**Kick-off: 750 W AC servo motor, 80 mm flange**

Our customer builds axis modules for a large packaging-machine manufacturer, which reviews the supply contract every year. They need a high-inertia AC servo motor with a keyed shaft, a shaft oil seal, an absolute encoder and flying leads. Their belt axes are soft and heavy, so a light rotor is hard to tune. No holding brake is wanted. Plan for 100,000 a year.

**Performance**
- 750 W: 2.39 N m continuous at 3000 rpm, 8.36 N m peak, 6000 rpm top speed
- Drive: 200 V class, 3.8 A continuous, 13.3 A peak
- Rotor inertia at least 1.4 kg cm²
- Shaft load while running: 392 N radial at the middle of the shaft end, 147 N axial either way
- Position: 23 bits a turn; turns still counted with the power off, from the drive's 3.6 V battery

**Interfaces, all fixed by the machine**
- 80 mm square flange, 70 h7 pilot 3 high, four M5 socket screws on a 90 mm circle, driven from behind
- Shaft 19 h6, 35 long from the mounting face, 6 mm key, M5 thread in its end
- Mini Universal Mate-N-Lok plugs, four-way for power and nine-way for the encoder, on leads of at least 200 mm

**Room and mass**
- At most 110 mm behind the mounting face
- Nothing rigid more than 60 mm from the shaft's axis on the lead side
- At most 2.6 kg

**Environment**
- IP65 to IEC 60529, with gearbox oil against the shaft end
- Continuous duty in 40 °C air, bolted to a metal machine frame

We are an electric-motor maker. No coil may be wound by hand, and a mould or casting die may have one moving side core at most.

**Design reasoning**

## What the loads ask for

I measure z from the mounting face to the rear. The bearing centres lie at z = 10 and 71.6, and the side load acts at z = −17.5.

- Front bearing: 392 × 89.1 / 61.6 = 567 N. Rear bearing: 392 × 27.5 / 61.6 = 175 N.
- Shaft bending: 392 N × 27.5 mm = 10.8 N m. Even on 19 mm, the thinnest diameter near the front bearing, that is 16 MPa.
- Key at peak torque: 8.36 N m / 9.5 mm = 880 N on a flank of about 50 mm², under 20 MPa.

Even if the ring groove there raises the bending stress fourfold, 64 MPa is far below the 250 MPa or so that C45 bears in fatigue. The difficult points are torque within the drive's current, a heavy rotor in a short body, and an encoder that stays true when hot.

## Fitting it into 110 mm

I let the bearings reach into the end turns. The front bearing's boss reaches z = 19.3, while the windings come forward to z = 13. The rear bearing's seat starts at z = 66.1, inside the ring-shaped board that joins the coils. The lid ends at 97.1, and its screw heads at 99.5.

| Choice | Alternative | Why it loses |
|---|---|---|
| Stator in 12 segments, each wound open | One-piece core, wound through the slot mouths | Near the slot mouths, finished coils lie less than 1 mm apart, so no winding needle passes |
| 48 mm rotor that is its own flywheel | 38 mm rotor plus flywheel | The rotor keeps (38/48)⁴ = 39% of the inertia; a 60 × 8 steel disc must make it up, adding about 10 mm and no torque |
| Code disc on the motor's shaft | Encoder with its own bearings and coupling | Two 5 mm bearings, a spacer and a coupling add about 20 mm: 120 in all |
| One casting for flange, front bearing and stator | Tube with a separate front shield | Another centring joint beside a 0.4 mm air gap |

The body is a cross of two rectangles. Its open corners give a straight way to the M5 screws from behind.

## Torque within 3.8 A

Ten poles face twelve teeth. A tooth tip is about 10.2 mm wide and the stack 39.9 mm long, so at 1 T a tooth carries 0.41 mWb. Four coils of 42 turns in series link 168 × 0.41 × 0.97 = 67 mWb.

Torque in the gap is 1.5 × 5 × 0.067 × 3.8 × √2 = 2.7 N m before saturation. I count on 2.6, of which about 0.1 goes in drag. At 3000 rpm the winding makes about 129 V between lines, which suits a 200 V drive. At 6000 rpm it would make 258 V, so the drive must weaken the field.

Saturation cuts the peak, and the peak sets the stack's length. With 37.8 mm I estimate 8.4 N m at the shaft with the magnets at 100 °C, and slightly less than the 8.36 asked at 115 °C. The 2.1 mm beyond that add 8.4 × 2.1 / 37.8 = 0.47 N m, so the shaft gets 8.9 at 100 °C. At 115 °C the magnets are about 2% weaker, which leaves 8.7. The price is 2.1 mm of length, about 0.07 kg and 6% more winding voltage.

The wire is 0.7 mm copper: 3.8 / 0.385 = 9.9 A/mm². I expect 54 W of copper loss at 120 °C and 32 W of drag. The housing is shrunk onto the stator by 0.1 mm and bonded, so heat can reach the flange. About 0.04 of the fit is left at 105 °C.

## A heavy rotor that holds together

A solid 48 × 40 cylinder at 7.7 g/cm³ has 1.61 kg cm². Gaps between the magnets take some away; end plates, sleeve and shaft add slightly more. I estimate 1.64.

Twenty magnets sit in two rows, offset by 3° against cogging. At 6000 rpm each 5.7 g magnet pulls outward with 49 N. A 0.15 mm stainless sleeve carries a row at 10 × 49 / 2π / (0.15 × 19.9) = 26 MPa; it yields at about 200.

## Keeping the glass disc centred

The disc has tracks of 1024, 1023 and 992 lines. Dividing each of 1024 lines into 2¹³ steps gives 23 bits. A ring magnet on the hub and battery-fed Hall sensors count turns.

The disc turns with the rear bearing, so play there becomes encoder error. An aluminium seat would open by 32 × 80 K × 10⁻⁵ = 0.026 mm. I press a steel liner into the rear plate and hone it there. The bearing slides in it, and an O-ring stops its outer ring from creeping.

Two nested wave washers push the rotor forward with 180 N, nominally more than the 147 N thrust. The front bearing is held both ways by shoulders and retaining rings.

## Oil, water and two leads

The oil seal's open side faces the gearbox. Its track is 19.9 mm, so the 20 mm front bearing passes over it untouched. An O-ring seals the rear plate, a sponge gasket the encoder cap, and nitrile cords the lid and power cover.

Each lead passes through a squeezed rubber part. A crimped ring inside, larger than the hole, takes a pull. Power has four 0.75 mm² cores; the earth core lies in a loop so that it comes taut last. The encoder lead has three screened pairs and leaves 25° forward, over the power cover.

## Pieces at 100,000 a year

| Pieces | Material | Process, and what it asks |
|---|---|---|
| Housing, rear plate | Aluminium A380 | Die-cast with draft and cored pockets; seats turned |
| Stator and rotor sheets | M270-35A, M400-50A | Stamped, bonded into packs |
| Coils | Enamelled copper | Machine-wound on open segments |
| Slot liners | PEN film, thermal class 155 | Die-cut, folded hot |
| Tooth insulators | PPS-GF40 | Moulded; cheeks hold the coil |
| Shaft | Steel C45 | Turned, milled, seal track hardened, ground |
| Rotor sleeve, end plates | Stainless 304 | Sawn tube; stamped |
| Bearing liner | Steel S355 | Turned, honed in place |
| Encoder hub | Aluminium 6061-T6 | Turned |
| Cap, power cover, clamp, optics holder, wire grommet | PBT-GF30 V0 | Moulded; the cap's leaning holes are bored, as its one side core pulls straight |
| Lid | Steel DC01 | Stamped, painted |
| Cord seals, bush, gland | NBR | Moulded |
| Boards | FR4 | Etched |
| Earth lug | Brass C260 | Stamped, tinned |
| Cap gasket, test-port patch | Foam, PET film | Die-cut |

Bought: 6004 and 6002 bearings, magnets, oil seal, O-rings, rings, washers, key, code disc, emitter, terminals, pins, cables, plugs and screws.

## Assembly and service

1. Wind the segments, close them into a ring, solder on the board and varnish.
2. Drop the stator into the hot housing; a pin in a notch sets its angle. Fit the front bearing once cold.
3. Connect the power lead and shut its cover.
4. Guide the rotor in from behind. Fit its front ring and the oil seal.
5. Add the rear plate, then the optics holder with its emitter. Press on the encoder hub with the shaft's output end on an anvil, so the bearings carry none of the force.
6. Centre and glue the disc while the shaft turns in its own bearings. Fit the board and store the motor's zero angle.
7. Close the cap, test for leaks and fit the key.

Removing the lid gives access to the encoder board; two screws still hold the cap.

## Check against the brief

| Target | Verdict |
|---|---|
| 2.39 N m continuous, 40 °C | About 2.5 estimated; torque at 3.8 A and heating to be tested |
| 8.36 N m peak | Not shown yet: 8.9 estimated at 100 °C and 8.7 at 115 °C; saturation to be calculated, hot peak to be tested |
| 6000 rpm | Sleeve at 26 MPa; field-weakening current to be worked out, running to be tested |
| Inertia 1.4 kg cm² | Met by calculation, 1.64 |
| 392 N radial | Shaft at 16 MPa; bearing life to be tested |
| 147 N axial | Carried: at most 147 + 180 + 25 = 352 N with the shim named below, and a 6004 bears about 2.5 kN; preload to be raised, position under thrust to be tested |
| 23 bits, turns kept | Designed in; accuracy to be tested |
| Flange, shaft, plugs | Met as drawn: 80 square, 70 h7 × 3, four holes on 90; 19 h6 × 35, 6 mm key, M5; four and nine ways |
| Leads 200 mm | Met, about 220 and 240 |
| 110 mm long | Met, 99.5 |
| 60 mm on lead side | Met, 52 |
| 2.6 kg | Met, about 2.4 |
| IP65 | Motor to be tested; the prescribed plugs have no seals, so the buyer must say if they sit dry |
| No hand winding, one side core | Met: machine-wound; cap and power cover need one core each |

Weak spots still open:

- Bearing widths, settling and heat may lower the preload to 130–145 N. The front bearing then takes the rest of a rearward thrust. A 0.15 mm shim behind the washers would add about 25 N; it must go in, and isn't in the model yet.
- I estimate the disc 0.014 mm off centre when hot and side-loaded, against a limit of 0.019. That limit depends on the detector's track spacing, still to be confirmed by its maker before release.
- The liner's bore, outside and seat need closer limits than their processes usually hold, so every piece is gauged. A trial run must show that this works at 100,000 a year.

One is settled: PET slot liners would leave little room above a 120 °C winding. As the liners keep the drive's voltage off the housing, they are cut from PEN film of thermal class 155 instead, which costs more.

design.py (build123d, millimetres) builds the pieces and their assembly, and ends with product, the parts list, where each made piece names the folder of its shop programs. Its other words: bodies: what moves as one, the first standing still; joins: how the copies of a body hold; joints: a tree, each at 0 in the pose drawn; after: joints that move first; flexible: thin and springy; cables: drawn only; order: each copy with the way it comes from, and how far; show: about six seconds of the product at work; stands: false if it is held, hung or bolted down; mounted: what a wall, door or bench holds; along: threaded on before the wire is fixed; in_place: wound, tied or threaded where it sits; carries: the load of its use; yearly: how many are made in a year; spec: the ratings, loads, sizes and flows of such a product; drives: what moves each axis; tools: tool points with their payload; harnesses: wires and cables with their ends, holds and runs, cut to length; tolerances: datums, sizes and fits that matter, by piece. Part 1 of 2:

FILE: design.py
"""750 W high-inertia AC servo motor: 80 mm flange, keyed shaft, oil seal, absolute encoder, flying leads, no brake.

The motor's own frame: Z runs along the shaft from the mounting face to the rear, +Y is the side of the leads.
"""
from math import cos, radians, sin, sqrt, tan

from build123d import *


# Flange: 80 square, pilot 70 h7, four holes on PCD 90 for M5 socket screws, bare or on small ISO 7092 washers
FLANGE, FLANGE_T, FLANGE_R, EAR_FILLET = 80, 8, 4.5, 1
PILOT_D, PILOT_H = 70, 3
MOUNT_PCD, MOUNT_D = 90, 6
LEAD_IN, EDGE_BREAK, M2_HOLE, M3_HOLE, MOULD_DRAFT = 0.5, 0.25, 2.2, 3.4, 0.6

# Body: four flats that end in lobes, and a tool channel behind each mounting hole
HOUSING_L, BODY_DRAFT = 76.6, 0.5
FLAT_W, LOBE_R, CHANNEL_R = 53, 3, 6.5
LOBE_SCREW = (22, 35)
PORT_Z, PORT_D, PATCH_D, PATCH_T = 8.7, 4, 8, 0.2

# Inside of the housing
BORE_D = 75
FRONT_BEARING, FRONT_BEARING_Z, FRONT_SEAT_D = (20, 42, 12), 4, 41.97  # 6004 C3: bore, outside, width; seat P7
SEAL_D, SEAL_W, SEAL_SEAT_L, THROAT_D, RELIEF_D, RELIEF = 30, 5, 5.3, 29, 37, 0.5  # DIN 3760 seal 20 x 30 x 5
BORE_RING_T, BORE_GROOVE_D, BORE_GROOVE_W = 1.75, 44.5, 1.85  # DIN 472, 42
BOSS_D, BOSS_END = 47.4, 19.3
WELL_D, WELL_FLOOR, WELL_DRAFT = 73, 3, 2.5
RIBS, RIB_W, RIB_END = 6, 2.5, 10
PLATE_THREAD_L, SIDE_HOLE_L = 11.5, 6
POCKET_AT, POCKET_D, POCKET_DEPTH = (22.5, 34.3), 5, 5

# Stator: 12 segments that are wound singly, 42 turns a coil, four coils a phase in series, star
TEETH, FIRST_TOOTH = 12, 101
STATOR_BORE, SHRINK_FIT = 48.8, 0.1  # 0.04 of the fit is left at 105 C
STATOR_PIN, PIN_HEAD, STATOR_PIN_AT, PIN_PRESS = (2, 4), (3.5, 1.3), (-5, 5.4), 0.06  # ISO 8746, under the power cover
STATOR_SHEET, STATOR_SHEETS, STACK_Z = 0.35, 114, 21
TOOTH_W, SLOT_IN, SLOT_OUT, SLOT_MOUTH, SLOT_R = 7, 25.3, 33.2, 2.6, 0.4
TONGUE_R, TONGUE_D, TONGUE_PLAY, BACK_NOTCH = 36, 1.4, 0.04, (2.6, 1.85)
PEG_D, PEG_L, BOARD_PEG, TIP_LUG = 1.5, 2, (1.7, 2.8), (0.9, 1.5)
LINER_T, LINER_CUFF, FLAP_GAP, FLAP_END, FLAP_LAP = 0.2, 2.3, 0.05, 31.5, 2  # 2.5 of creepage from wire to core
DRUM_R, CHEEK_H, CHEEK_IN, CHEEK_OUT, CHEEK_D = 0.8, 7.5, (0.9, 12.8), (2.3, 16.4), 71.8
COPPER_D, WIRE_D, WIRE_PITCH = 0.7, 0.75, 0.78
LAYERS, CROSSING_H = (9, 9, 9, 9, 7), 1  # places for the wire; the first and the last hold half a turn
TAIL_R, TAIL_BEND, TAIL_Z, TAIL_SLOT, TAIL_PROUD = 34.7, 0.9, (3.2, 5.2), 1, 0.6
RING_BOARD, RING_BOARD_T, TAIL_HOLE, PEG_HOLE = (50, 73), 1.6, 1.1, 1.9
TERMINAL_R, TERMINAL_ANGLES, TERMINAL_FACING = 29.3, (86, 116, 56), (90, 20, 155)  # U, V, W, each over a slot
TERMINAL, TERMINAL_PIN, TERMINAL_SLOT, TERMINAL_HOLE = (2.6, 2.6), (1.3, 2), (1.2, 0.6), 1.5

# Rotor: ten poles in two rows, offset against cogging
POLES, SKEW, ROTOR_D, SLEEVE_T, END_PLATE_T = 10, 3, 48, 0.15, 1
ROTOR_SHEET, ROTOR_SHEETS, CORE_SEAT_D, CORE_PRESS = 0.5, 80, 22, 0.025
MAGNET_W, MAGNET_T, MAGNET_CROWN, CORE_RIB = 12, 3.5, 20, (22, 0.8)
MAGNET_GLUE, SLEEVE_GLUE = 0.05, 0.1
CORE_KEY, CORE_KEYWAY = (3, 1.2), (3.04, 1.4)  # width, depth

# Shaft: end 19 h6 x 35, DIN 6885 keyway 6 P9 x 3.5 for a key of 6 h9, centre tapped M5
SHAFT_D, SHAFT_L, SHAFT_STEP = 19, 35, 4
KEY_W, KEY_L, KEYWAY_W, KEYWAY_L, KEYWAY_DEPTH, KEY_ANGLE = 6, 22, 5.96, 25, 3.5, 194
END_THREAD, TAIL_THREAD = (5, 10, 4.2, 13), (3, 8, 2.5, 10)  # size, length, drill, depth
COLLAR_D, REAR_SHOULDER_D, TAIL_D, TAIL_END = 26, 19, 8, 86.9
SEAL_TRACK_D, SEAL_TRACK_END, SEAL_RAMP = 19.9, 1.2, 1.5  # within the seal's 20 h11; the front bearing passes over it without touching
SHAFT_RING_T, SHAFT_GROOVE_D, SHAFT_GROOVE_W = 1.2, 19, 1.3  # DIN 471, 20
JOURNAL_PRESS, SLIP, CENTRE_RIM = 0.01, 0.004, 0.5

# Rear plate
PLATE_T, PLATE_DRAFT, NOTCH, NOTCH_R, NOTCH_FLOOR = 6, 2, (16, 31), 4, 2.2
SPIGOT_L, SPIGOT_PLAY, SPIGOT_BORE, PLATE_WEB = 3.2, 0.07, 68, 4
O_RING, O_GROOVE_D, O_GROOVE_W, O_GROOVE_AT = (73, 1), 73.5, 1.4, 0.5
REAR_BEARING, REAR_BEARING_Z, REAR_BOSS_D, REAR_BOSS_L, PASSAGE_D = (15, 32, 9), 67.1, 41, 4, 13  # 6002
STEEL_LINER_D, STEEL_LINER_REACH, STEEL_LINER_PRESS = 37, 10.5, 0.08  # the bearing's seat, pressed into the boss
CREEP_RING, CREEP_GROOVE_D, CREEP_GROOVE_W = (32, 1), 33.6, 1.4  # O-ring that keeps the sliding outer ring from creeping
WAVE_WASHER, WAVE_T, WAVE_GAP, WAVE_PRELOAD = (24.8, 31.6), 0.4, 2.4, 0.3  # two, nested

# Encoder
DISC_D, DISC_BORE, DISC_T, DISC_Z, TRACK_R = 34, 10, 1, 87.3, 14.5  # 0.5 from the lens, and 0.5 from the detector
HUB_D, HUB_Z, HUB_FLANGE, HUB_FLOOR, HUB_LAND_D, DISC_GLUE = 12, 80.1, (18, 1.4), 2, 13, 0.15
RING_MAGNET = (12.1, 18, 2)
HOLDER_D, HOLDER_WALL, HOLDER_H, HOLDER_SCREW_R, HOLDER_BOSS_D = 44, 2, 7.1, 23.5, 5.6
HOLDER_SCREWS, DOWEL_ANGLES = (60, 180, 300), (120, 240)
DOWEL, DOWEL_SEAT, DOWEL_DRILL, DOWEL_HOLE = (2.5, 12), (2.49, 3), 2.3, 2.55  # ISO 2338; its hole in the board
EMITTER, EMITTER_LENS, EMITTER_SEAT = (5.6, 4.4, 1.5), (4.2, 2.7, 5), -0.8  # lens: across, height of its dome, tip
EMITTER_LEAD_R, EMITTER_PITCH, EMITTER_HOLE = 18.8, 2.54, 0.9
CRADLE, CRADLE_X, CRADLE_Z, CRADLE_PLAY = (10.6, 7.2), 15.7, (-1.7, 1.8), 0.3
BOARD_D, BOARD_T, BOARD_BORE = 54, 1.2, 8

# Encoder cap and lid
CAP_H, CAP_INSET, CAP_NOTCH_H, LID_T = 13.3, 0.8, 2.2, 1.2
LEDGE, LEDGE_H, LEDGE_R, LID_SCREW = (17.7, 30.5), 4, 1.5, (13.5, 35)
FOOT, FOOT_H, GASKET_T = (19, 31.5), 1, 1.5
LID_SEAM, LID_EDGE_R, CAP_FLAT_DEPTH = 0.3, 0.4, 0.25
CAP_FLATS = ((0, -1, 6, 1.8), (16, 1, 5, 3))  # shallow flats under the lid's edge: x, side, width, height
CAP_WALL, CAP_BORE, CAP_BOSS_R = 3.5, 60, 5
LID_GROOVE = (0.9, 2.55, 1)  # from and to, measured from the inside wall, and depth

# Encoder outlet
OUTLET, OUTLET_LEAN, OUTLET_SEAT, OUTLET_SCREW = (26, 9), 25, (43.4, 4.6), 9.4
CLAMP_T, CLAMP_RISE, CLAMP_BEVEL, ENCODER_LEAD_D = 2.6, 1.2, 0.6, 5
GLAND_D, GLAND_BORE, GLAND_DEPTH, GLAND_NOSE, GLAND_SQUEEZE = 7, 4.6, 5.8, 0.8, 0.4
LEAD_WAY, CLAMP_PILOT = (5.4, 11), (1.6, 6)  # diameter, depth
ENCODER_RING, ENCODER_RING_AT = (4.7, 6.6, 2), 10  # crimped on the jacket's end, against the cap's wall

# Power outlet
COVER, COVER_X, COVER_Z, COVER_R = (31, 21, 12.5), -2, 65.6, 1.5
COVER_SLOPE, COVER_BEVEL, COVER_SEAT_H, COVER_POCKET_R = (7, 3.5), (3.5, 2.5), 7.3, 2.4
COVER_SCREW_X, COVER_SCREW_Y = 13, (-8, 4)
COVER_EDGE, DIMPLE, DIMPLE_Y, PIP_D = 0.6, (2.4, 0.4), 5.8, 1.1
POWER_LEAD_D, POWER_LEAD_H, BUSH_HEAD, BUSH_STEP = 6.8, 6, (14, 10), 1.7
COVER_WALL, COVER_ROOF, COVER_REBATE, BUSH_HOLE = 2.2, 1.7, (1.2, 0.8), 8.4
WINDOW, WINDOW_AT, EARTH_AT = (10, 5), (3, -5.3), (-7.2, -2.2)
BUSH_COLLAR, BUSH_GRIP, POWER_RING = (11, 9.2, 1.8), 0.2, (6.4, 9, 2.5)  # the ring as crimped
GROMMET_WALL, GROMMET_L, GROMMET_T, GROMMET_PLAY = 0.8, 2.4, 1.2, 0.1
LUG_T, LUG_EYE, LUG_HOLE, LUG_REACH, LUG_H, LUG_W, LUG_WIRE = 0.5, 5.2, 3.2, 4.6, 6.5, 3, (1.5, 4.9)
EARTH_WASHER = (3.2, 7, 0.5)  # DIN 137, M3

# Plugs: Mini Universal Mate-N-Lok
PLUG_PITCH, PLUG_L, PLUG_BODY_L, SILO = 4.14, 23.7, 12, 3.7

STACK_L = STATOR_SHEET * STATOR_SHEETS
CORE_L = ROTOR_SHEET * ROTOR_SHEETS
HALF_TOOTH = 180 / TEETH
CAP_Z = HOUSING_L + PLATE_T
PLATE_INSET = HOUSING_L * tan(radians(BODY_DRAFT))
FRONT_BEARING_END = FRONT_BEARING_Z + FRONT_BEARING[2]
REAR_BEARING_END = REAR_BEARING_Z + REAR_BEARING[2]
COIL_OUT = SLOT_OUT - LINER_T
COIL_CORNER = DRUM_R + LINER_T
COIL_SIDE = TOOTH_W / 2 + LINER_T
DRUM_H = LINER_CUFF + COIL_CORNER
LAYER_H = WIRE_PITCH * sin(radians(60))
PEG_R = SLOT_OUT + CHEEK_OUT[0] / 2
TAIL_L = CHEEK_H + RING_BOARD_T + TAIL_PROUD
TAILS = [(sqrt(TAIL_R ** 2 - y ** 2), y) for y in (-COIL_SIDE - WIRE_PITCH / 2, COIL_SIDE + WIRE_PITCH / 2 + (len(LAYERS) - 1) * LAYER_H)]
MAGNET_R = ROTOR_D / 2 - SLEEVE_T - SLEEVE_GLUE
CORE_FLAT = MAGNET_R - MAGNET_T - MAGNET_GLUE
CREEP_RING_Z = REAR_BEARING_Z + REAR_BEARING[2] / 2
TOOTH_ANGLES = [FIRST_TOOTH + 2 * HALF_TOOTH * k for k in range(TEETH)]
ON_BASE = (Align.CENTER, Align.CENTER, Align.MIN)
HANGING = (Align.CENTER, Align.CENTER, Align.MAX)


def turned(point, angle):
    c, s = cos(radians(angle)), sin(radians(angle))
    return point[0] * c - point[1] * s, point[0] * s + point[1] * c


def flat_plane(x, z, side=1):
    """The housing's drafted flat at x, z: the leads' side, or the opposite one."""
    draft = radians(BODY_DRAFT)
    return Plane((x, side * (FLANGE / 2 - z * tan(draft)), z), x_dir=(side, 0, 0), z_dir=(0, side * cos(draft), sin(draft)))


QUARTERS = (0, 90, 180, 270)
PLATE_SCREWS = [turned(LOBE_SCREW, a) for a in QUARTERS]
CAP_SCREWS = [turned((-LOBE_SCREW[0], LOBE_SCREW[1]), a) for a in QUARTERS]
LEDGE_SCREWS, LONG_SCREWS = CAP_SCREWS[::2], CAP_SCREWS[1::2]
SHORT_SCREWS = [turned((-LID_SCREW[0], LID_SCREW[1]), a) for a in QUARTERS[::2]]
BOARD_SCREWS = [turned((HOLDER_SCREW_R, 0), a) for a in HOLDER_SCREWS]
DOWELS = [turned((HOLDER_SCREW_R, 0), a) for a in DOWEL_ANGLES]
EMITTER_LEADS = [(EMITTER_LEAD_R, side * EMITTER_PITCH / 2) for side in (-1, 1)]
TERMINALS = [turned((TERMINAL_R, 0), a) for a in TERMINAL_ANGLES]
BOARD_PEGS = [turned((PEG_R, 0), a) for a in TOOTH_ANGLES]
COVER_SCREWS = [(side * COVER_SCREW_X, y) for y in COVER_SCREW_Y for side in (-1, 1)]
OUTLET_SCREWS = [(-OUTLET_SCREW, 0), (OUTLET_SCREW, 0)]
COVER_PLANE, PORT_PLANE = flat_plane(COVER_X, COVER_Z), flat_plane(0, PORT_Z, -1)
OUTLET_PLANE = Plane((0, *OUTLET_SEAT), x_dir=(1, 0, 0), z_dir=(0, cos(radians(OUTLET_LEAN)), -sin(radians(OUTLET_LEAN))))


# ---------------------------------------------------------------- shared sketches and features

def drafted(sketch, z0, z1, angle):
    """The sketch at height z0, extruded to z1 and narrowing by the draft angle."""
    base, prisms = Plane((0, 0, z0), z_dir=(0, 0, z1 - z0)), []
    for face in sketch.faces():
        with BuildPart() as prism:
            extrude(face.moved(Location(base.origin)), abs(z1 - z0), dir=base.z_dir)
            draft(prism.faces().filter_by(Plane.XY, reverse=True), base, angle)
        prisms.append(prism.solid())
    return prisms


def revolved(points):
    """A profile of (diameter, z) points, revolved about Z."""
    with BuildPart() as body:
        with BuildSketch(Plane.XZ):
            Polygon(*[(d / 2, z) for d, z in points], align=None)
        revolve(axis=Axis.Z)
    return body.part


def circles(places, d):
    with BuildSketch() as sketch:
        with Locations(*places):
            Circle(d / 2)
    return sketch.sketch


def annulus(bore, outside):
    with BuildSketch() as sketch:
        Circle(outside / 2)
        Circle(bore / 2, mode=Mode.SUBTRACT)
    return sketch.sketch


def rounded(width, height, radius, at=(0, 0)):
    with BuildSketch() as sketch:
        with Locations(at):
            RectangleRounded(width, height, radius)
    return sketch.sketch


def sharp_corners(sketch):
    """The vertices at which an outline is not tangent."""
    def ways(vertex):
        return [edge % t for edge in sketch.edges() for t in (0, 1) if (edge @ t - Vector(vertex)).length < 1e-4]
    return [v for v in sketch.vertices() if abs(ways(v)[0].dot(ways(v)[1])) < 0.99]


def tapped(size, length, drill, depth):
    """A blind tapped hole from z = 0 down, with the drill's point."""
    return revolved([(0, 0), (size, 0), (size, -length), (drill, -length), (drill, -depth), (0, -depth - drill / 2 * tan(radians(20)))])


def body_outline(inset=0.0):
    with BuildSketch() as sketch:
        Rectangle(FLANGE - 2 * inset, FLAT_W - 2 * inset)
        Rectangle(FLAT_W - 2 * inset, FLANGE - 2 * inset)
        fillet(sketch.vertices().sort_by_distance((0, 0, 0))[:4], CHANNEL_R + inset)
        fillet(sharp_corners(sketch), max(LOBE_R - inset, 1))
    return sketch.sketch


def lobe_corners(corner, radius, side, angles=QUARTERS):
    """All that lies beyond a corner point, at the right (1) or left (-1) lobe of each flat."""
    reach = 18
    with BuildSketch() as sketch:
        with Locations(*[turned((side * (corner[0] + reach / 2), corner[1] + reach / 2), a) for a in angles]):
            RectangleRounded(reach, reach, radius)
    return sketch.sketch


def spokes(inner_d, outer_d, start):
    with BuildSketch() as sketch:
        with PolarLocations((inner_d + outer_d) / 4, RIBS, start):
            Rectangle((outer_d - inner_d) / 2, RIB_W)
    return sketch.sketch


# ---------------------------------------------------------------- housing and rear plate

def housing_skin():
    with BuildPart() as skin:
        add(drafted(body_outline(), 0, HOUSING_L, BODY_DRAFT))
        Box(FLANGE + 10, FLANGE + 10, FLANGE_T, align=ON_BASE)
        ear_face = skin.faces().filter_by(Plane.XY).sort_by(Axis.Z)[1]
        fillet(ear_face.inner_wires()[0].edges(), EAR_FILLET)
        add(drafted(rounded(FLANGE, FLANGE, FLANGE_R), 0, HOUSING_L, BODY_DRAFT), mode=Mode.INTERSECT)
    return skin.part


def winding_well():
    """The cored, ribbed room round the front bearing's boss."""
    slope = 2 * tan(radians(WELL_DRAFT))
    with BuildPart() as well:
        add(revolved([(0, BOSS_END), (BOSS_D, BOSS_END), (BOSS_D + slope * (BOSS_END - WELL_FLOOR), WELL_FLOOR),
                      (WELL_D - slope * (STACK_Z - WELL_FLOOR), WELL_FLOOR), (WELL_D, STACK_Z), (0, STACK_Z)]))
        fillet(well.edges().group_by(Axis.Z)[0], 1.5)
        add(drafted(spokes(BOSS_D - 2, WELL_D + 2, 0), WELL_FLOOR, RIB_END, 3), mode=Mode.SUBTRACT)
    return well.part


def flange_pockets(stock=0.0):
    """Eight pockets in the mounting face that core out the lobes' roots."""
    places = [turned((side * POCKET_AT[0], POCKET_AT[1]), a) for a in QUARTERS for side in (-1, 1)]
    return drafted(circles(places, POCKET_D + 2 * stock * tan(radians(5))), -stock, POCKET_DEPTH, 5)


SEAL_SEAT = [(SEAL_D + 2 * LEAD_IN, -PILOT_H), (SEAL_D, LEAD_IN - PILOT_H), (SEAL_D, SEAL_SEAT_L - PILOT_H), (THROAT_D, SEAL_SEAT_L - PILOT_H),
             (THROAT_D, FRONT_BEARING_Z - RELIEF)]
FRONT_SEAT = [(FRONT_SEAT_D + 2 * LEAD_IN, BOSS_END), (FRONT_SEAT_D, BOSS_END - LEAD_IN), (FRONT_SEAT_D, FRONT_BEARING_Z),
              (RELIEF_D, FRONT_BEARING_Z), (RELIEF_D - 2 * RELIEF, FRONT_BEARING_Z - RELIEF)]
STATOR_SEAT = [(BORE_D + LEAD_IN, HOUSING_L), (BORE_D, HOUSING_L - LEAD_IN), (BORE_D, STACK_Z)]


def make_housing():
    with BuildPart() as housing:
        add(housing_skin())
        chamfer(housing.faces().sort_by(Axis.Z)[0].edges(), EDGE_BREAK)
        Cylinder(PILOT_D / 2, PILOT_H, align=HANGING)
        chamfer(housing.edges().group_by(Axis.Z)[0], LEAD_IN)
        add([winding_well(), *flange_pockets()], mode=Mode.SUBTRACT)
        add(revolved([(0, HOUSING_L), *STATOR_SEAT, (0, STACK_Z)]), mode=Mode.SUBTRACT)
        add(revolved([(0, -PILOT_H), *SEAL_SEAT, *FRONT_SEAT[::-1], (0, BOSS_END)]), mode=Mode.SUBTRACT)
        with Locations((0, 0, FRONT_BEARING_END)):
            Cylinder(BORE_GROOVE_D / 2, BORE_GROOVE_W, align=ON_BASE, mode=Mode.SUBTRACT)
        with PolarLocations(MOUNT_PCD / 2, 4, 45):
            Hole(MOUNT_D / 2, FLANGE_T)
            mouth = MOUNT_D / 2 + EDGE_BREAK
            Cone(mouth, 0, mouth, align=ON_BASE, mode=Mode.SUBTRACT)
        with Locations(*[(x, y, HOUSING_L) for x, y in PLATE_SCREWS]):
            add(tapped(4, PLATE_THREAD_L, 3.3, PLATE_THREAD_L + 2), mode=Mode.SUBTRACT)
        with BuildSketch(COVER_PLANE):  # wire window, cover screws, earth screw and stator pin
            with Locations(WINDOW_AT):
                SlotOverall(*WINDOW)
            add(circles(COVER_SCREWS, 2))
            add(circles([EARTH_AT], 3))
            add(circles([STATOR_PIN_AT], STATOR_PIN[0]))
        extrude(amount=-SIDE_HOLE_L, mode=Mode.SUBTRACT)
        with Locations(PORT_PLANE):  # leak-test port
            Hole(PORT_D / 2, SIDE_HOLE_L)
    return housing.part


RECESS_FLOOR = PLATE_T - PLATE_WEB
SEAT_FLOOR = REAR_BEARING_END + WAVE_GAP - HOUSING_L
REAR_SEAT = [(STEEL_LINER_D + 2 * EDGE_BREAK, -REAR_BOSS_L), (STEEL_LINER_D, LEAD_IN - REAR_BOSS_L), (STEEL_LINER_D, SEAT_FLOOR), (PASSAGE_D, SEAT_FLOOR)]
SPIGOT = [(BORE_D - SPIGOT_PLAY - 2 * LEAD_IN, -SPIGOT_L), (BORE_D - SPIGOT_PLAY, LEAD_IN - SPIGOT_L), (BORE_D - SPIGOT_PLAY, 0)]


def plate_body(stock=0.0):
    """The rear plate before it is bored and drilled; stock stands on the faces that are turned."""
    slope = 2 * tan(radians(4))
    boss_root = REAR_BOSS_D + slope * (REAR_BOSS_L + RECESS_FLOOR)
    spigot = [(BORE_D + 2 * stock, -SPIGOT_L), (BORE_D + 2 * stock + slope * SPIGOT_L, 0)] if stock else SPIGOT
    with BuildPart() as plate:
        add(drafted(body_outline(PLATE_INSET - stock * tan(radians(PLATE_DRAFT))), -stock, PLATE_T + stock, PLATE_DRAFT))
        add(drafted(lobe_corners((NOTCH[0] - 0.3, NOTCH[1] - 0.3), NOTCH_R, 1), PLATE_T + 1, NOTCH_FLOOR, 4), mode=Mode.SUBTRACT)
        add(revolved([(0, -SPIGOT_L), *spigot, (0, 0)]))
        add(drafted(circles([(0, 0)], SPIGOT_BORE), -SPIGOT_L, RECESS_FLOOR, 4), mode=Mode.SUBTRACT)
        add(drafted(circles([(0, 0)], boss_root), RECESS_FLOOR, -REAR_BOSS_L, 4))
        fillet(plate.edges().filter_by(GeomType.CIRCLE).filter_by_position(Axis.Z, RECESS_FLOOR - 0.01, RECESS_FLOOR + 0.01), 1.5)
        add(drafted(spokes(REAR_BOSS_D - 2, SPIGOT_BORE + 2, 30), RECESS_FLOOR, -1, 5))
        pocket = [size + 2 * (CRADLE_PLAY + (stock - CRADLE_Z[0]) * tan(radians(7))) for size in CRADLE]  # for the emitter's cradle
        add(drafted(rounded(*pocket, 1.2, (CRADLE_X, 0)), PLATE_T + stock, PLATE_T + CRADLE_Z[0] - CRADLE_PLAY, 7), mode=Mode.SUBTRACT)
    return plate.part


def make_rear_plate():
    with BuildPart() as plate:
        add(plate_body())
        chamfer(plate.faces().sort_by(Axis.Z)[-1].outer_wire().edges(), EDGE_BREAK)
        add(revolved([(0, -REAR_BOSS_L), *REAR_SEAT, (PASSAGE_D, PLATE_T), (0, PLATE_T)]), mode=Mode.SUBTRACT)
        with BuildSketch(Plane.XY.offset(-O_GROOVE_AT)):
            Circle(BORE_D / 2)
            Circle(O_GROOVE_D / 2, mode=Mode.SUBTRACT)
        extrude(amount=-O_GROOVE_W, mode=Mode.SUBTRACT)
        for places, d in ((PLATE_SCREWS, 4.5), (CAP_SCREWS, 3), (BOARD_SCREWS, 2), (DOWELS, DOWEL_DRILL)):
            with Locations(*places):
                Hole(d / 2)
        with Locations(*[(x, y, PLATE_T) for x, y in DOWELS]):
            Hole(DOWEL_SEAT[0] / 2, DOWEL_SEAT[1])
    return plate.part


STEEL_LINER_BORE, STEEL_LINER_OUTSIDE = REAR_BEARING[1] + SLIP, STEEL_LINER_D + STEEL_LINER_PRESS
STEEL_LINER_Z, STEEL_LINER_L = HOUSING_L - STEEL_LINER_REACH, STEEL_LINER_REACH + SEAT_FLOOR


def make_bearing_liner():
    """Seat of the 6002. It grows with the bearing when warm, which keeps the code disc on the detector's axis; its bore is sized last, in the plate."""
    with BuildPart() as liner:
        extrude(annulus(STEEL_LINER_BORE, STEEL_LINER_OUTSIDE), STEEL_LINER_L)
        mouth, foot = (rims.sort_by(SortBy.RADIUS) for rims in liner.edges().filter_by(GeomType.CIRCLE).group_by(Axis.Z))
        chamfer([mouth[0], foot[-1]], LEAD_IN)
        with Locations((0, 0, CREEP_RING_Z - STEEL_LINER_Z)):
            Cylinder(CREEP_GROOVE_D / 2, CREEP_GROOVE_W, mode=Mode.SUBTRACT)
    return liner.part


def make_port_patch():
    with BuildPart() as patch:
        Cylinder(PATCH_D / 2, PATCH_T, align=ON_BASE)
    return patch.part


# ---------------------------------------------------------------- stator

def beside_joint(x, gap):
    """The point at x that lies gap short of the joint between this segment and the next."""
    return x, x * tan(radians(HALF_TOOTH)) - gap / cos(radians(HALF_TOOTH))


def make_stator_lamination():
    """One sheet of a segment, its tooth along +X. The notch in its back takes the winder's chuck, and the housing's pin."""
    with BuildSketch() as slot:
        Polygon(beside_joint(SLOT_IN - 2, 0), beside_joint(SLOT_IN - 2, SLOT_MOUTH / 2), beside_joint(SLOT_IN, SLOT_MOUTH / 2),
                (SLOT_IN, TOOTH_W / 2), (SLOT_OUT, TOOTH_W / 2), beside_joint(SLOT_OUT, -1), align=None)
        fillet(slot.vertices().group_by(Axis.Y)[0], SLOT_R)
        mirror(about=Plane.XZ)
    with BuildPart() as lamination:
        with BuildSketch():
            add(annulus(STATOR_BORE, BORE_D + SHRINK_FIT))
            Polygon((0, 0), turned((BORE_D, 0), -HALF_TOOTH), turned((BORE_D, 0), HALF_TOOTH), align=None, mode=Mode.INTERSECT)
            add(slot.sketch, mode=Mode.SUBTRACT)
            add(circles([turned((TONGUE_R, 0), HALF_TOOTH)], TONGUE_D))
            add(circles([turned((TONGUE_R, 0), -HALF_TOOTH)], TONGUE_D + TONGUE_PLAY), mode=Mode.SUBTRACT)
            add(circles([(PEG_R, 0)], PEG_D), mode=Mode.SUBTRACT)
            add(rounded(2 * BACK_NOTCH[1], BACK_NOTCH[0], 0.3, (BORE_D / 2, 0)), mode=Mode.SUBTRACT)
        extrude(amount=STATOR_SHEET)
    return lamination.part


def liner_points(inset=0.0):
    """The liner's outer face: long flap, under the tooth's tip, along flank and yoke, short flap."""
    tip, yoke, flank = SLOT_IN + inset, SLOT_OUT - inset, TOOTH_W / 2 + inset
    over, under = FLAP_GAP + inset, 2 * FLAP_GAP + LINER_T + inset
    return [turned((FLAP_END + FLAP_LAP, -over), HALF_TOOTH), beside_joint(tip, over), (tip, flank), (yoke, flank),
            beside_joint(yoke, under), turned((FLAP_END, -under), HALF_TOOTH)]


def make_slot_liner():
    """Wraps one side of a coil. Its flaps are folded shut after winding: they part the phases and close the slot's mouth."""
    with BuildPart() as liner:
        with BuildSketch() as section:
            Polygon(*liner_points(), *liner_points(LINER_T)[::-1], align=None)
            for inset in (0, LINER_T):
                fillet([section.vertices().sort_by_distance((*fold, 0))[0] for fold in liner_points(inset)[1:-1]], SLOT_R - inset)
        extrude(amount=STACK_L + 2 * LINER_CUFF)
    return liner.part


def make_tooth_insulator():
    cheek_x = SLOT_IN - CHEEK_IN[0] / 2
    with BuildSketch() as outer_cheek:
        add(rounded(*CHEEK_OUT, 0.3, (PEG_R, 0)))
        Circle(CHEEK_D / 2, mode=Mode.INTERSECT)
    with BuildPart() as insulator:
        with BuildSketch(Plane.YZ.offset(SLOT_IN - 0.3)) as drum:
            Rectangle(TOOTH_W, DRUM_H, align=(Align.CENTER, Align.MIN))
            fillet(drum.vertices().group_by(Axis.Y)[-1], DRUM_R)
        extrude(amount=SLOT_OUT - SLOT_IN + 0.6)
        add(drafted(rounded(*CHEEK_IN, 0.2, (cheek_x, 0)), 0, CHEEK_H, 0.5))
        add(drafted(outer_cheek.sketch, 0, CHEEK_H, 0.5))
        for (_, y), z in zip(TAILS, TAIL_Z):  # slots that hold both ends of the wire under their holes in the board
            add(drafted(rounded(CHEEK_OUT[0] + 2, TAIL_SLOT, 0.3, (PEG_R, y)), CHEEK_H, z - WIRE_PITCH / 2, 1), mode=Mode.SUBTRACT)
        add(drafted(circles([(PEG_R, 0)], BOARD_PEG[0]), CHEEK_H, CHEEK_H + BOARD_PEG[1], 4))
        add(drafted(circles([(PEG_R, 0)], PEG_D - 0.12), 0, -PEG_L, 3))
        for side in (-1, 1):  # lugs astride the tooth's tip
            add(drafted(rounded(CHEEK_IN[0], TIP_LUG[0], 0.2, (cheek_x, side * (CHEEK_IN[1] - TIP_LUG[0]) / 2)), 0, -TIP_LUG[1], 1))
    return insulator.part


def winding():
    """The wire's right-angled corners, as (place, radius, step along the tooth). The layers nest, but at the front end, where the wire crosses to its next turn."""
    places = []
    for layer, count in enumerate(LAYERS):
        row = [(COIL_OUT - (k + 0.5 + layer % 2 / 2) * WIRE_PITCH, layer) for k in range(count)]
        places += row[::-1] if layer % 2 else row
    start, end = ([((x, y, TAIL_L), 0, 0), ((x, y, z), TAIL_BEND, 0), ((turn_x, y, z), TAIL_BEND, 0)]
                  for (x, y), z, (turn_x, _) in zip(TAILS, TAIL_Z, (places[0], places[-1])))
    corners = []
    for (x, layer), (next_x, next_layer) in zip(places, places[1:]):
        lift, next_lift = (WIRE_PITCH / 2 + k * LAYER_H for k in (layer, next_layer))
        front = -STACK_L - DRUM_H - WIRE_PITCH / 2 - layer * CROSSING_H
        between = (x + next_x) / 2 if next_layer == layer else next_x
        corners.append(((x, -COIL_SIDE - lift, front), COIL_CORNER + lift, between - x))
        corners.append(((between, COIL_SIDE + next_lift, front), COIL_CORNER + lift, next_x - between))
        corners += [((next_x, side * (COIL_SIDE + next_lift), DRUM_H + next_lift), COIL_CORNER + next_lift, 0) for side in (1, -1)]
    return [(Vector(corner), radius, Vector(step, 0, 0)) for corner, radius, step in (*start, *corners[:-2], *end[::-1])]


def wire_path():
    corners = winding()
    at, edges = corners[0][0], []
    for (corner, radius, step), (after, _, _) in zip(corners[1:], corners[2:]):
        heading, onward = (corner - at).normalized(), (after - corner - step).normalized()
        bend = [corner + (heading * (sin(radians(a)) - 1) + onward * (1 - cos(radians(a)))) * radius + step * a / 90 for a in (0, 22.5, 45, 67.5, 90)]
        edges.append(Edge.make_line(at, bend[0]))
        edges.append(Edge.make_spline(bend, [heading, onward]) if step.length else Edge.make_three_point_arc(*bend[::2]))
        at = bend[-1]
    return [*edges, Edge.make_line(at, corners[-1][0])]


def make_coil():
    """Enamelled wire on one tooth, with both ends rising to the board; z = 0 is the stack's rear face."""
    with BuildPart() as coil:
        with BuildSketch(Plane((*TAILS[0], TAIL_L))):
            Circle(WIRE_D / 2)
        sweep(path=Wire(wire_path()), clean=False)
    return coil.part


def make_connection_board():
    with BuildPart() as board:
        with BuildSketch():
            add(annulus(*RING_BOARD))
            add(circles([turned(tail, a) for a in TOOTH_ANGLES for tail in TAILS], TAIL_HOLE), mode=Mode.SUBTRACT)
            add(circles(TERMINALS, TERMINAL_HOLE), mode=Mode.SUBTRACT)
            add(circles(BOARD_PEGS, PEG_HOLE), mode=Mode.SUBTRACT)
        extrude(amount=RING_BOARD_T)
    return board.part


# ---------------------------------------------------------------- rotor

END_PLATE_D = ROTOR_D - 2 * SLEEVE_T - 0.1
CORE_Z = STACK_Z - END_PLATE_T
CORE_END = STACK_Z + CORE_L + END_PLATE_T
FRONT_JOURNAL, REAR_JOURNAL, HUB_JOURNAL = (d + JOURNAL_PRESS for d in (FRONT_BEARING[0], REAR_BEARING[0], TAIL_D))
SHAFT_FRONT = [(SHAFT_D - 2 * LEAD_IN, -SHAFT_L), (SHAFT_D, LEAD_IN - SHAFT_L), (SHAFT_D, -SHAFT_STEP - SEAL_RAMP), (SEAL_TRACK_D, -SHAFT_STEP),
               (SEAL_TRACK_D, SEAL_TRACK_END), (FRONT_JOURNAL, SEAL_TRACK_END + 0.3),
               (FRONT_JOURNAL, FRONT_BEARING_END), (COLLAR_D, FRONT_BEARING_END), (COLLAR_D, CORE_Z)]
SHAFT_REAR = [(HUB_JOURNAL - 2 * LEAD_IN, TAIL_END), (HUB_JOURNAL, TAIL_END - LEAD_IN), (HUB_JOURNAL, REAR_BEARING_END + LEAD_IN),
              (REAR_JOURNAL - 2 * LEAD_IN, REAR_BEARING_END + LEAD_IN), (REAR_JOURNAL, REAR_BEARING_END), (REAR_JOURNAL, REAR_BEARING_Z),
              (REAR_SHOULDER_D, REAR_BEARING_Z), (REAR_SHOULDER_D, CORE_END + 4), (CORE_SEAT_D + CORE_PRESS, CORE_END + 1),
              (CORE_SEAT_D + CORE_PRESS, CORE_Z)]
SHAFT_GROOVES = [(SHAFT_GROOVE_D, FRONT_BEARING_Z - SHAFT_GROOVE_W),  # for the ring; the others are reliefs for grinding
                 (FRONT_BEARING[0] - 0.6, FRONT_BEARING_END - SHAFT_GROOVE_W), (REAR_BEARING[0] - 0.6, REAR_BEARING_Z)]


def make_shaft():
    with BuildPart() as shaft:
        add(revolved([(0, -SHAFT_L), *SHAFT_FRONT, *SHAFT_REAR[::-1], (0, TAIL_END)]))
        for d, z in SHAFT_GROOVES:
            extrude(Plane.XY.offset(z) * annulus(d, COLLAR_D + 1), SHAFT_GROOVE_W, mode=Mode.SUBTRACT)
        with BuildSketch(Plane.YZ.offset(SHAFT_D / 2 - KEYWAY_DEPTH)):
            with Locations((0, -SHAFT_L)):
                SlotOverall(2 * KEYWAY_L, KEYWAY_W, rotation=90)
        extrude(amount=KEY_W, mode=Mode.SUBTRACT)
        with BuildSketch(Plane.YZ.offset(CORE_SEAT_D / 2 - CORE_KEYWAY[1])):  # for the core's tongues
            with Locations((0, (STACK_Z + REAR_BEARING_Z) / 2)):
                SlotCenterToCenter(REAR_BEARING_Z - STACK_Z, CORE_KEYWAY[0], rotation=90)
        extrude(amount=KEY_W, mode=Mode.SUBTRACT)
        for end, thread in ((Location((0, 0, -SHAFT_L), (180, 0, 0)), END_THREAD), (Pos(0, 0, TAIL_END), TAIL_THREAD)):
            with Locations(end):
                add(tapped(*thread), mode=Mode.SUBTRACT)
                centre = thread[0] / 2 + CENTRE_RIM
                Cone(0, centre, centre, align=HANGING, mode=Mode.SUBTRACT)
    return shaft.part


def make_rotor_lamination():
    """The poles stand half the offset from the tongue in the bore, so that one of the two packs is simply turned over."""
    first_rib = 180 / POLES + SKEW / 2
    with BuildPart() as lamination:
        with BuildSketch() as outline:
            RegularPolygon(CORE_FLAT, POLES, major_radius=False, rotation=first_rib)
            with PolarLocations(CORE_RIB[0], POLES, first_rib):  # ribs that locate the magnets
                Rectangle(2, CORE_RIB[1], align=(Align.MAX, Align.CENTER))
            fillet(outline.vertices(), 0.25)
            Circle(CORE_SEAT_D / 2, mode=Mode.SUBTRACT)
            add(rounded(2 * CORE_KEY[1], CORE_KEY[0], 0.3, (CORE_SEAT_D / 2, 0)))
        extrude(amount=ROTOR_SHEET)
    return lamination.part


def make_magnet():
    with BuildPart() as magnet:
        with BuildSketch():
            with Locations((MAGNET_R - MAGNET_CROWN, 0)):
                Circle(MAGNET_CROWN)
            with Locations((MAGNET_R - MAGNET_T, 0)):
                Rectangle(MAGNET_W, MAGNET_W, align=(Align.MIN, Align.CENTER), mode=Mode.INTERSECT)
        extrude(amount=CORE_L / 2 - 2 * MAGNET_GLUE)
        chamfer(magnet.edges().filter_by(GeomType.CIRCLE), EDGE_BREAK)
    return magnet.part


def make_rotor_end_plate():
    """It stands a little above the magnets, and its tumbled edge leads the sleeve over them."""
    with BuildPart() as plate:
        extrude(annulus(CORE_SEAT_D, END_PLATE_D), END_PLATE_T)
        fillet(plate.edges().filter_by(GeomType.CIRCLE).group_by(SortBy.RADIUS)[-1], EDGE_BREAK)
    return plate.part


def make_rotor_sleeve():
    with BuildPart() as sleeve:
        extrude(annulus(ROTOR_D - 2 * SLEEVE_T, ROTOR_D), CORE_END - CORE_Z)
    return sleeve.part


# ---------------------------------------------------------------- encoder

HUB_L = TAIL_END + HUB_FLOOR - HUB_Z
HUB_SEAT = DISC_Z - HUB_Z
HUB_FRONT = [(HUB_D - 2 * LEAD_IN, 0), (HUB_D, LEAD_IN), (HUB_D, HUB_SEAT - HUB_FLANGE[1]), (HUB_FLANGE[0], HUB_SEAT - HUB_FLANGE[1]),
             (HUB_FLANGE[0], HUB_SEAT - DISC_GLUE)]
# The disc lies on a narrow land. The gaps beside and inside it leave room to centre the tracks, and for an elastic glue that takes up the hub's growth
HUB_SPIGOT = DISC_BORE - 2 * DISC_GLUE
HUB_REAR = [(HUB_SPIGOT - 0.6, HUB_L), (HUB_SPIGOT, HUB_L - 0.3), (HUB_SPIGOT, HUB_SEAT), (HUB_LAND_D, HUB_SEAT), (HUB_LAND_D, HUB_SEAT - DISC_GLUE)]
HUB_BORE = [(TAIL_D + 0.6, 0), (TAIL_D, 0.3), (TAIL_D, HUB_L - HUB_FLOOR), (M3_HOLE, HUB_L - HUB_FLOOR)]


def make_encoder_hub():
    return revolved([*HUB_FRONT, *HUB_REAR[::-1], (M3_HOLE, HUB_L), *HUB_BORE[::-1]])


def make_optics_holder():
    """A dust ring round the disc, with the emitter's cradle, and posts for the board's three screws and two dowels."""
    nest_from, nest_to = TRACK_R - EMITTER[0] / 2 - 0.1, EMITTER_LEAD_R + 0.35
    with BuildPart() as holder:
        with BuildSketch(mode=Mode.PRIVATE) as outline:
            Circle(HOLDER_D / 2)
            add(circles(BOARD_SCREWS + DOWELS, HOLDER_BOSS_D))
            fillet(sharp_corners(outline), 1.5)
        add(drafted(outline.sketch, 0, HOLDER_H, 1))
        add(drafted(circles([(0, 0)], HOLDER_D - 2 * HOLDER_WALL + 0.25), HOLDER_H, 0, 1), mode=Mode.SUBTRACT)
        for places, d in ((BOARD_SCREWS, M2_HOLE), (DOWELS, DOWEL[0] + 0.12)):
            add(drafted(circles(places, d + 0.15), HOLDER_H, 0, MOULD_DRAFT), mode=Mode.SUBTRACT)
        for z in CRADLE_Z:
            add(drafted(rounded(*CRADLE, 1, (CRADLE_X, 0)), 0, z, 1))
        add(drafted(rounded(nest_to - nest_from, EMITTER[1] + 0.2, 0.15, ((nest_from + nest_to) / 2, 0)), CRADLE_Z[1], EMITTER_SEAT, MOULD_DRAFT), mode=Mode.SUBTRACT)
    return holder.part


def make_encoder_board():
    with BuildPart() as board:
        with BuildSketch():
            add(annulus(BOARD_BORE, BOARD_D))
            add(circles(BOARD_SCREWS, M2_HOLE), mode=Mode.SUBTRACT)
            add(circles(DOWELS, DOWEL_HOLE), mode=Mode.SUBTRACT)
            add(circles(EMITTER_LEADS, EMITTER_HOLE), mode=Mode.SUBTRACT)
        extrude(amount=BOARD_T)
    return board.part


# ---------------------------------------------------------------- encoder cap

def cap_plan(inset):
    """The cap's outline above its two screw ledges."""
    with BuildSketch() as plan:
        add(body_outline(CAP_INSET + inset))
        add(lobe_corners((LEDGE[0] - inset, LEDGE[1] - inset), NOTCH_R + inset, -1, QUARTERS[::2]), mode=Mode.SUBTRACT)
    return plan.sketch


def cap_room(grow=0.0):
    with BuildSketch() as room:
        add(cap_plan(CAP_WALL - grow))
        add(lobe_corners([v - CAP_BOSS_R + grow for v in LOBE_SCREW], CAP_BOSS_R - grow, -1, QUARTERS[1::2]), mode=Mode.SUBTRACT)
        add(lobe_corners((LID_SCREW[0] - CAP_BOSS_R + grow, LID_SCREW[1] - CAP_BOSS_R + grow), CAP_BOSS_R - grow, -1, QUARTERS[::2]), mode=Mode.SUBTRACT)
        fillet(sharp_corners(room), 0.6 + grow / 2)
    return room.sketch


def outlet_cores():
    """Two pockets under the clamp that keep the outlet's wall even."""
    with BuildPart() as cores:
        with Locations(Plane((0, FLANGE / 2 - CAP_INSET - 1, OUTLET_SEAT[1] + 0.5), x_dir=(1, 0, 0), z_dir=(0, 1, 0))):
            for side in (-1, 1):
                add(drafted(rounded(2.4, OUTLET[1] - 4.4, 0.8, (side * (GLAND_D / 2 + 2.4), 0)), OUTLET[1], 0, 1))
    return cores.part


def cap_body():
    """The encoder cap as moulded, before its outlet is bored."""
    with BuildPart() as cap:
        add(drafted(body_outline(CAP_INSET), FOOT_H, CAP_H, MOULD_DRAFT))
        add(drafted(lobe_corners(LEDGE, NOTCH_R, -1, QUARTERS[::2]), CAP_H, LEDGE_H, MOULD_DRAFT), mode=Mode.SUBTRACT)
        upright = [e for e in cap.edges() if abs(e.bounding_box().size.Z - (CAP_H - LEDGE_H)) < 0.1]
        fillet([e for e in upright if Vector(e.center().X, e.center().Y).length > FLANGE / 2 - 0.5], LEDGE_R)
        with BuildSketch(Plane.XY.offset(FOOT_H)):  # feet that limit the gasket's squeeze
            add(body_outline(CAP_INSET))
            add(lobe_corners(FOOT, 2, -1), mode=Mode.INTERSECT)
        extrude(amount=-FOOT_H)
        add(drafted(lobe_corners(NOTCH, NOTCH_R, 1), FOOT_H, CAP_NOTCH_H, 3), mode=Mode.SUBTRACT)
        with Locations(OUTLET_PLANE):
            add(drafted(rounded(OUTLET[0] + 0.2, OUTLET[1] + 0.2, 0.6), -7.2, 0, 0.8))
        add(drafted(cap_room(), CAP_H, LEDGE_H, MOULD_DRAFT), mode=Mode.SUBTRACT)
        add(drafted(circles([(0, 0)], CAP_BORE), LEDGE_H, 0, 2), mode=Mode.SUBTRACT)
        extrude(Plane.XY.offset(CAP_H) * (cap_room(LID_GROOVE[1]) - cap_room(LID_GROOVE[0])), LID_GROOVE[2], dir=(0, 0, -1), mode=Mode.SUBTRACT)
        with BuildSketch(Plane.XY.offset(CAP_H)):  # open seam under the lid, between the seats of its screws
            Rectangle(FLANGE, FLANGE)
            add(cap_room(LID_GROOVE[1] - 0.5), mode=Mode.SUBTRACT)
            add(circles(LONG_SCREWS + SHORT_SCREWS, 2 * CAP_BOSS_R + 1), mode=Mode.SUBTRACT)
        extrude(amount=-LID_SEAM, mode=Mode.SUBTRACT)
        for x, side, width, height in CAP_FLATS:
            add(drafted(rounded(width, 2, 0.2, (x, side * (FLANGE / 2 - CAP_INSET - CAP_FLAT_DEPTH + 1))), CAP_H, CAP_H - height, MOULD_DRAFT), mode=Mode.SUBTRACT)
        add(drafted(circles(LONG_SCREWS, M3_HOLE), CAP_H, 0, 0.5), mode=Mode.SUBTRACT)
        add(drafted(circles(LEDGE_SCREWS, M3_HOLE), LEDGE_H, 0, MOULD_DRAFT), mode=Mode.SUBTRACT)
        add(drafted(circles(SHORT_SCREWS, 2.4), CAP_H, CAP_H - 9, 0.5), mode=Mode.SUBTRACT)
        add(outlet_cores(), mode=Mode.SUBTRACT)
    return cap.part

def make_encoder_cap():
    with BuildPart() as cap:
        add(cap_body())
        for places, (d, depth) in (([(0, 0)], (GLAND_D, GLAND_DEPTH)), ([(0, 0)], LEAD_WAY), (OUTLET_SCREWS, CLAMP_PILOT)):
            extrude(OUTLET_PLANE * circles(places, d), -depth, mode=Mode.SUBTRACT)
    return cap.part


def make_cap_gasket():
    with BuildPart() as gasket:
        with BuildSketch() as outline:
            add(body_outline(CAP_INSET + 0.4))
            add(lobe_corners((NOTCH[0] - 0.4, NOTCH[1] - 0.4), NOTCH_R, 1), mode=Mode.SUBTRACT)
            add(lobe_corners((FOOT[0] - 0.4, FOOT[1] - 0.4), 2.4, -1), mode=Mode.SUBTRACT)
            fillet(sharp_corners(outline), 0.6)
            Circle(CAP_BORE / 2 + 0.5, mode=Mode.SUBTRACT)
        extrude(amount=GASKET_T)
    return gasket.part


def seal_loop(room, inner, depth):
    """A moulded loop of round cord, 45 Shore A, that hugs its groove's inner wall and is squeezed by 23%."""
    cord = 1.3 * depth
    path = Pos(0, 0, cord / 2) * room(inner + 0.45 * cord).face().outer_wire()
    with BuildPart() as seal:
        with BuildSketch(Plane(path @ 0, z_dir=path % 0)):
            Circle(cord / 2)
        sweep(path=path)
    return seal.part


def make_lid_seal():
    return seal_loop(cap_room, LID_GROOVE[0], LID_GROOVE[2])


def make_lid():
    with BuildPart() as lid:
        with BuildSketch() as outline:
            add(cap_plan(0.15))
            fillet(sharp_corners(outline), LEDGE_R)
            add(circles(LONG_SCREWS + SHORT_SCREWS, M3_HOLE), mode=Mode.SUBTRACT)
        extrude(amount=LID_T)
        fillet(lid.faces().sort_by(Axis.Z)[-1].outer_wire().edges(), LID_EDGE_R)
    return lid.part


def make_outlet_clamp():
    with BuildPart() as clamp:
        add(drafted(rounded(*OUTLET, 0.5), 0, CLAMP_T, 1))
        with Locations(*[(0, side * OUTLET[1] / 2, CLAMP_T) for side in (-1, 1)]):
            Box(OUTLET[0], sqrt(2) * CLAMP_BEVEL, sqrt(2) * CLAMP_BEVEL, rotation=(45, 0, 0), mode=Mode.SUBTRACT)
        add(drafted(rounded(2 * OUTLET_SCREW - 3, OUTLET[1] - 2 * CLAMP_BEVEL - 0.2, 0.5), CLAMP_T, CLAMP_T + CLAMP_RISE, 10))
        add(drafted(circles(OUTLET_SCREWS, 5.4), CLAMP_T + CLAMP_RISE, CLAMP_T, 10), mode=Mode.SUBTRACT)
        Cylinder(GLAND_D / 2 - 0.08, GLAND_NOSE, align=HANGING)
        add(drafted(circles([(0, 0)], LEAD_WAY[0]), CLAMP_T + CLAMP_RISE, -GLAND_NOSE, 1.5), mode=Mode.SUBTRACT)
        add(drafted(circles(OUTLET_SCREWS, M2_HOLE + 0.1), CLAMP_T, 0, 1), mode=Mode.SUBTRACT)
    return clamp.part


def make_encoder_gland():
    with BuildPart() as gland:
        extrude(annulus(GLAND_BORE, GLAND_D), GLAND_DEPTH - GLAND_NOSE + GLAND_SQUEEZE)
        chamfer(gland.edges().filter_by(GeomType.CIRCLE), 0.2)
    return gland.part


# ---------------------------------------------------------------- power outlet

def cover_room(grow=0.0):
    boss_r, corner = COVER_POCKET_R + 0.9 - grow, COVER[1]
    with BuildSketch() as room:
        Rectangle(COVER[0] - 2 * (COVER_WALL - grow), COVER[1] - 2 * (COVER_WALL - grow))
        with Locations(*[(x + (corner / 2 - boss_r) * x / abs(x), y + (corner / 2 - boss_r) * y / abs(y)) for x, y in COVER_SCREWS]):
            RectangleRounded(corner, corner, boss_r, mode=Mode.SUBTRACT)
        fillet(sharp_corners(room), 0.25 + grow)
    return room.sketch


def cover_roof(drop=0.0):
    """What lies under the cover's top, with its slope at the rear and its bevels at the sides."""
    x, y, top = COVER[0] / 2, COVER[1] / 2, COVER[2] - drop
    with BuildPart() as roof:
        with BuildSketch(Plane.YZ):
            Polygon((-y, -1), (y, -1), (y, top - COVER_EDGE), (y - COVER_EDGE, top), (COVER_SLOPE[0] - y, top), (-y, top - COVER_SLOPE[1]), align=None)
        extrude(amount=x, both=True)
        with BuildSketch(Plane.XZ):
            Polygon((-x, -1), (x, -1), (x, top - COVER_BEVEL[1]), (x - COVER_BEVEL[0], top), (COVER_BEVEL[0] - x, top), (-x, top - COVER_BEVEL[1]), align=None)
        extrude(amount=y, both=True, mode=Mode.INTERSECT)
    return roof.part


BUSH_PLANE = Plane((0, COVER[1] / 2 - 0.1, POWER_LEAD_H), x_dir=(1, 0, 0), z_dir=(0, 1, 0))


def bush_hole():
    return BUSH_PLANE * drafted(circles([(0, 0)], BUSH_HOLE), 1, -COVER_WALL - 1, 1)[0]


def make_power_cover():
    rear_y, front_y = COVER_SCREW_Y
    with BuildPart() as room:
        add(drafted(cover_room(), 0, COVER[2], MOULD_DRAFT))
        add(cover_roof(COVER_ROOF), mode=Mode.INTERSECT)
    with BuildPart() as cover:
        add(drafted(rounded(COVER[0], COVER[1], COVER_R), 0, COVER[2] + 1, 1))
        add(cover_roof(), mode=Mode.INTERSECT)
        with BuildSketch(mode=Mode.PRIVATE) as pockets:
            for side in (-1, 1):
                with Locations((side * (COVER_SCREW_X + COVER_POCKET_R), front_y)):
                    SlotOverall(4 * COVER_POCKET_R, 2 * COVER_POCKET_R)
                with Locations((side * (COVER_SCREW_X + COVER_POCKET_R), rear_y - COVER_POCKET_R)):
                    RectangleRounded(4 * COVER_POCKET_R, 4 * COVER_POCKET_R, COVER_POCKET_R)
        add(drafted(pockets.sketch, COVER[2], COVER_SEAT_H, 2), mode=Mode.SUBTRACT)
        add(room.part, mode=Mode.SUBTRACT)
        extrude(cover_room(COVER_REBATE[0]), COVER_REBATE[1], dir=(0, 0, 1), mode=Mode.SUBTRACT)
        add(drafted(circles(COVER_SCREWS, M2_HOLE + 0.15), 0, COVER_SEAT_H, MOULD_DRAFT), mode=Mode.SUBTRACT)
        add(drafted(circles([(x, y + 4) for x, y in COVER_SCREWS[2:]], 2.2), 0, COVER_SEAT_H - 1, MOULD_DRAFT), mode=Mode.SUBTRACT)  # cored
        add(bush_hole(), mode=Mode.SUBTRACT)
        add(drafted(circles([(0, DIMPLE_Y)], DIMPLE[0]), COVER[2], COVER[2] - DIMPLE[1], 20), mode=Mode.SUBTRACT)
        add(drafted(circles([(0, DIMPLE_Y)], PIP_D), COVER[2] - DIMPLE[1], COVER[2] - 0.1, 20))
    return cover.part


def make_cover_seal():
    return seal_loop(cover_room, -GROMMET_PLAY, COVER_REBATE[1])


def make_power_bush():
    """Its neck is squeezed between cover and lead."""
    with BuildPart() as bush:
        for step in (1, 2):
            with BuildSketch():
                SlotOverall(BUSH_HEAD[0] + 1 - step, BUSH_HEAD[1] + 1 - step)
            extrude(amount=step * BUSH_STEP)
        fillet(bush.edges().group_by(Axis.Z)[-1], 0.5)
        Cylinder(BUSH_HOLE / 2 + 0.1, COVER_WALL, align=HANGING)
        with BuildSketch(Plane.XY.offset(-COVER_WALL)):
            SlotOverall(*BUSH_COLLAR[:2])
        extrude(amount=-BUSH_COLLAR[2])
        chamfer(bush.edges().group_by(Axis.Z)[0], 0.6)
        Hole(POWER_LEAD_D / 2 - BUSH_GRIP)
    return bush.part


def make_wire_grommet():
    """Lines the housing's wire window. Its plate pilots the cover and is the inner wall of the seal's groove."""
    with BuildPart() as grommet:
        extrude(cover_room(-GROMMET_PLAY), GROMMET_T, dir=(0, 0, 1))
        with BuildSketch():
            with Locations(WINDOW_AT):
                SlotOverall(*[size - 2 * GROMMET_PLAY for size in WINDOW])
        extrude(amount=-GROMMET_L)
        with BuildSketch():
            with Locations(WINDOW_AT):
                SlotOverall(*[size - 2 * (GROMMET_PLAY + GROMMET_WALL) for size in WINDOW])
        extrude(amount=GROMMET_L, both=True, mode=Mode.SUBTRACT)
        fillet(grommet.faces().sort_by(Axis.Z)[-1].inner_wires()[0].edges(), 0.6)
        chamfer(grommet.faces().sort_by(Axis.Z)[0].outer_wire().edges(), 0.3)
        with BuildSketch():  # room for the pin's head, and a keyhole that keeps the earth lug from turning
            add(circles([STATOR_PIN_AT], PIN_HEAD[0] + 0.4))
            add(circles([EARTH_AT], EARTH_WASHER[1] + 0.5))
            add(rounded(LUG_W + 0.4, LUG_REACH + 0.4, 0.2, (EARTH_AT[0], EARTH_AT[1] + LUG_REACH / 2)))
        extrude(amount=GROMMET_T, mode=Mode.SUBTRACT)
    return grommet.part


def make_earth_lug():
    """A tag with its tab bent up; the wire is hooked through it before it is soldered."""
    with BuildPart() as lug:
        with BuildSketch(Plane.XZ) as side:
            Polygon((0, 0), (0, LUG_T), (LUG_T - LUG_REACH, LUG_T), (LUG_T - LUG_REACH, LUG_H), (-LUG_REACH, LUG_H), (-LUG_REACH, 0), align=None)
            fillet(side.vertices().sort_by_distance((-LUG_REACH, 0, 0))[0], 2 * LUG_T)
            fillet(side.vertices().sort_by_distance((LUG_T - LUG_REACH, LUG_T, 0))[0], LUG_T)
        extrude(amount=LUG_W / 2, both=True)
        Cylinder(LUG_EYE / 2, LUG_T, align=ON_BASE)
        Hole(LUG_HOLE / 2)
        with Locations(Plane.YZ * Location((0, LUG_WIRE[1]))):
            Hole(LUG_WIRE[0] / 2)
    return lug.part


# ---------------------------------------------------------------- bought parts

PAN_HEADS, TAPPING_HEADS = {2: (4, 1.6), 3: (5.6, 2.4)}, {2: (3.8, 1.65), 2.9: (5.5, 2.4)}


def pan_screw(d, length, tapping=False):
    head, height = (TAPPING_HEADS if tapping else PAN_HEADS)[d]
    tip = [(0.2 * d, -length), (d, 0.8 * d - length)] if tapping else [(0.76 * d, -length), (d, 0.12 * d - length)]
    with BuildPart() as recess:
        Cone(0.1 * d, 0.52 * d, 0.7 * height, align=HANGING)
        with BuildSketch():
            Rectangle(head, 0.26 * d)
            Rectangle(0.26 * d, head)
        extrude(amount=-height, mode=Mode.INTERSECT)
    with BuildPart() as screw:
        add(revolved([(0, -length), *tip, (d, 0), (head, 0), (head, height), (0, height)]))
        fillet(screw.edges().filter_by(GeomType.CIRCLE).group_by(Axis.Z)[-1], 0.5 * height)
        with Locations((0, 0, height)):
            add(recess.part, mode=Mode.SUBTRACT)
    return screw.part


def socket_screw(d, length):
    head = 1.75 * d
    with BuildPart() as screw:
        add(revolved([(0, -length), (0.76 * d, -length), (d, 0.12 * d - length), (d, 0), (head, 0), (head, 0.9 * d), (0.9 * head, d), (0, d)]))
        with BuildSketch(Plane.XY.offset(d)):
            RegularPolygon(0.375 * d, 6, major_radius=False)
        extrude(amount=-0.55 * d, mode=Mode.SUBTRACT)
        with BuildSketch(Plane.XY.offset(0.2 * d)):  # knurl
            with PolarLocations(head / 2, 30, 6):
                Rectangle(0.25, 0.25, rotation=45)
        extrude(amount=d, mode=Mode.SUBTRACT)
    return screw.part
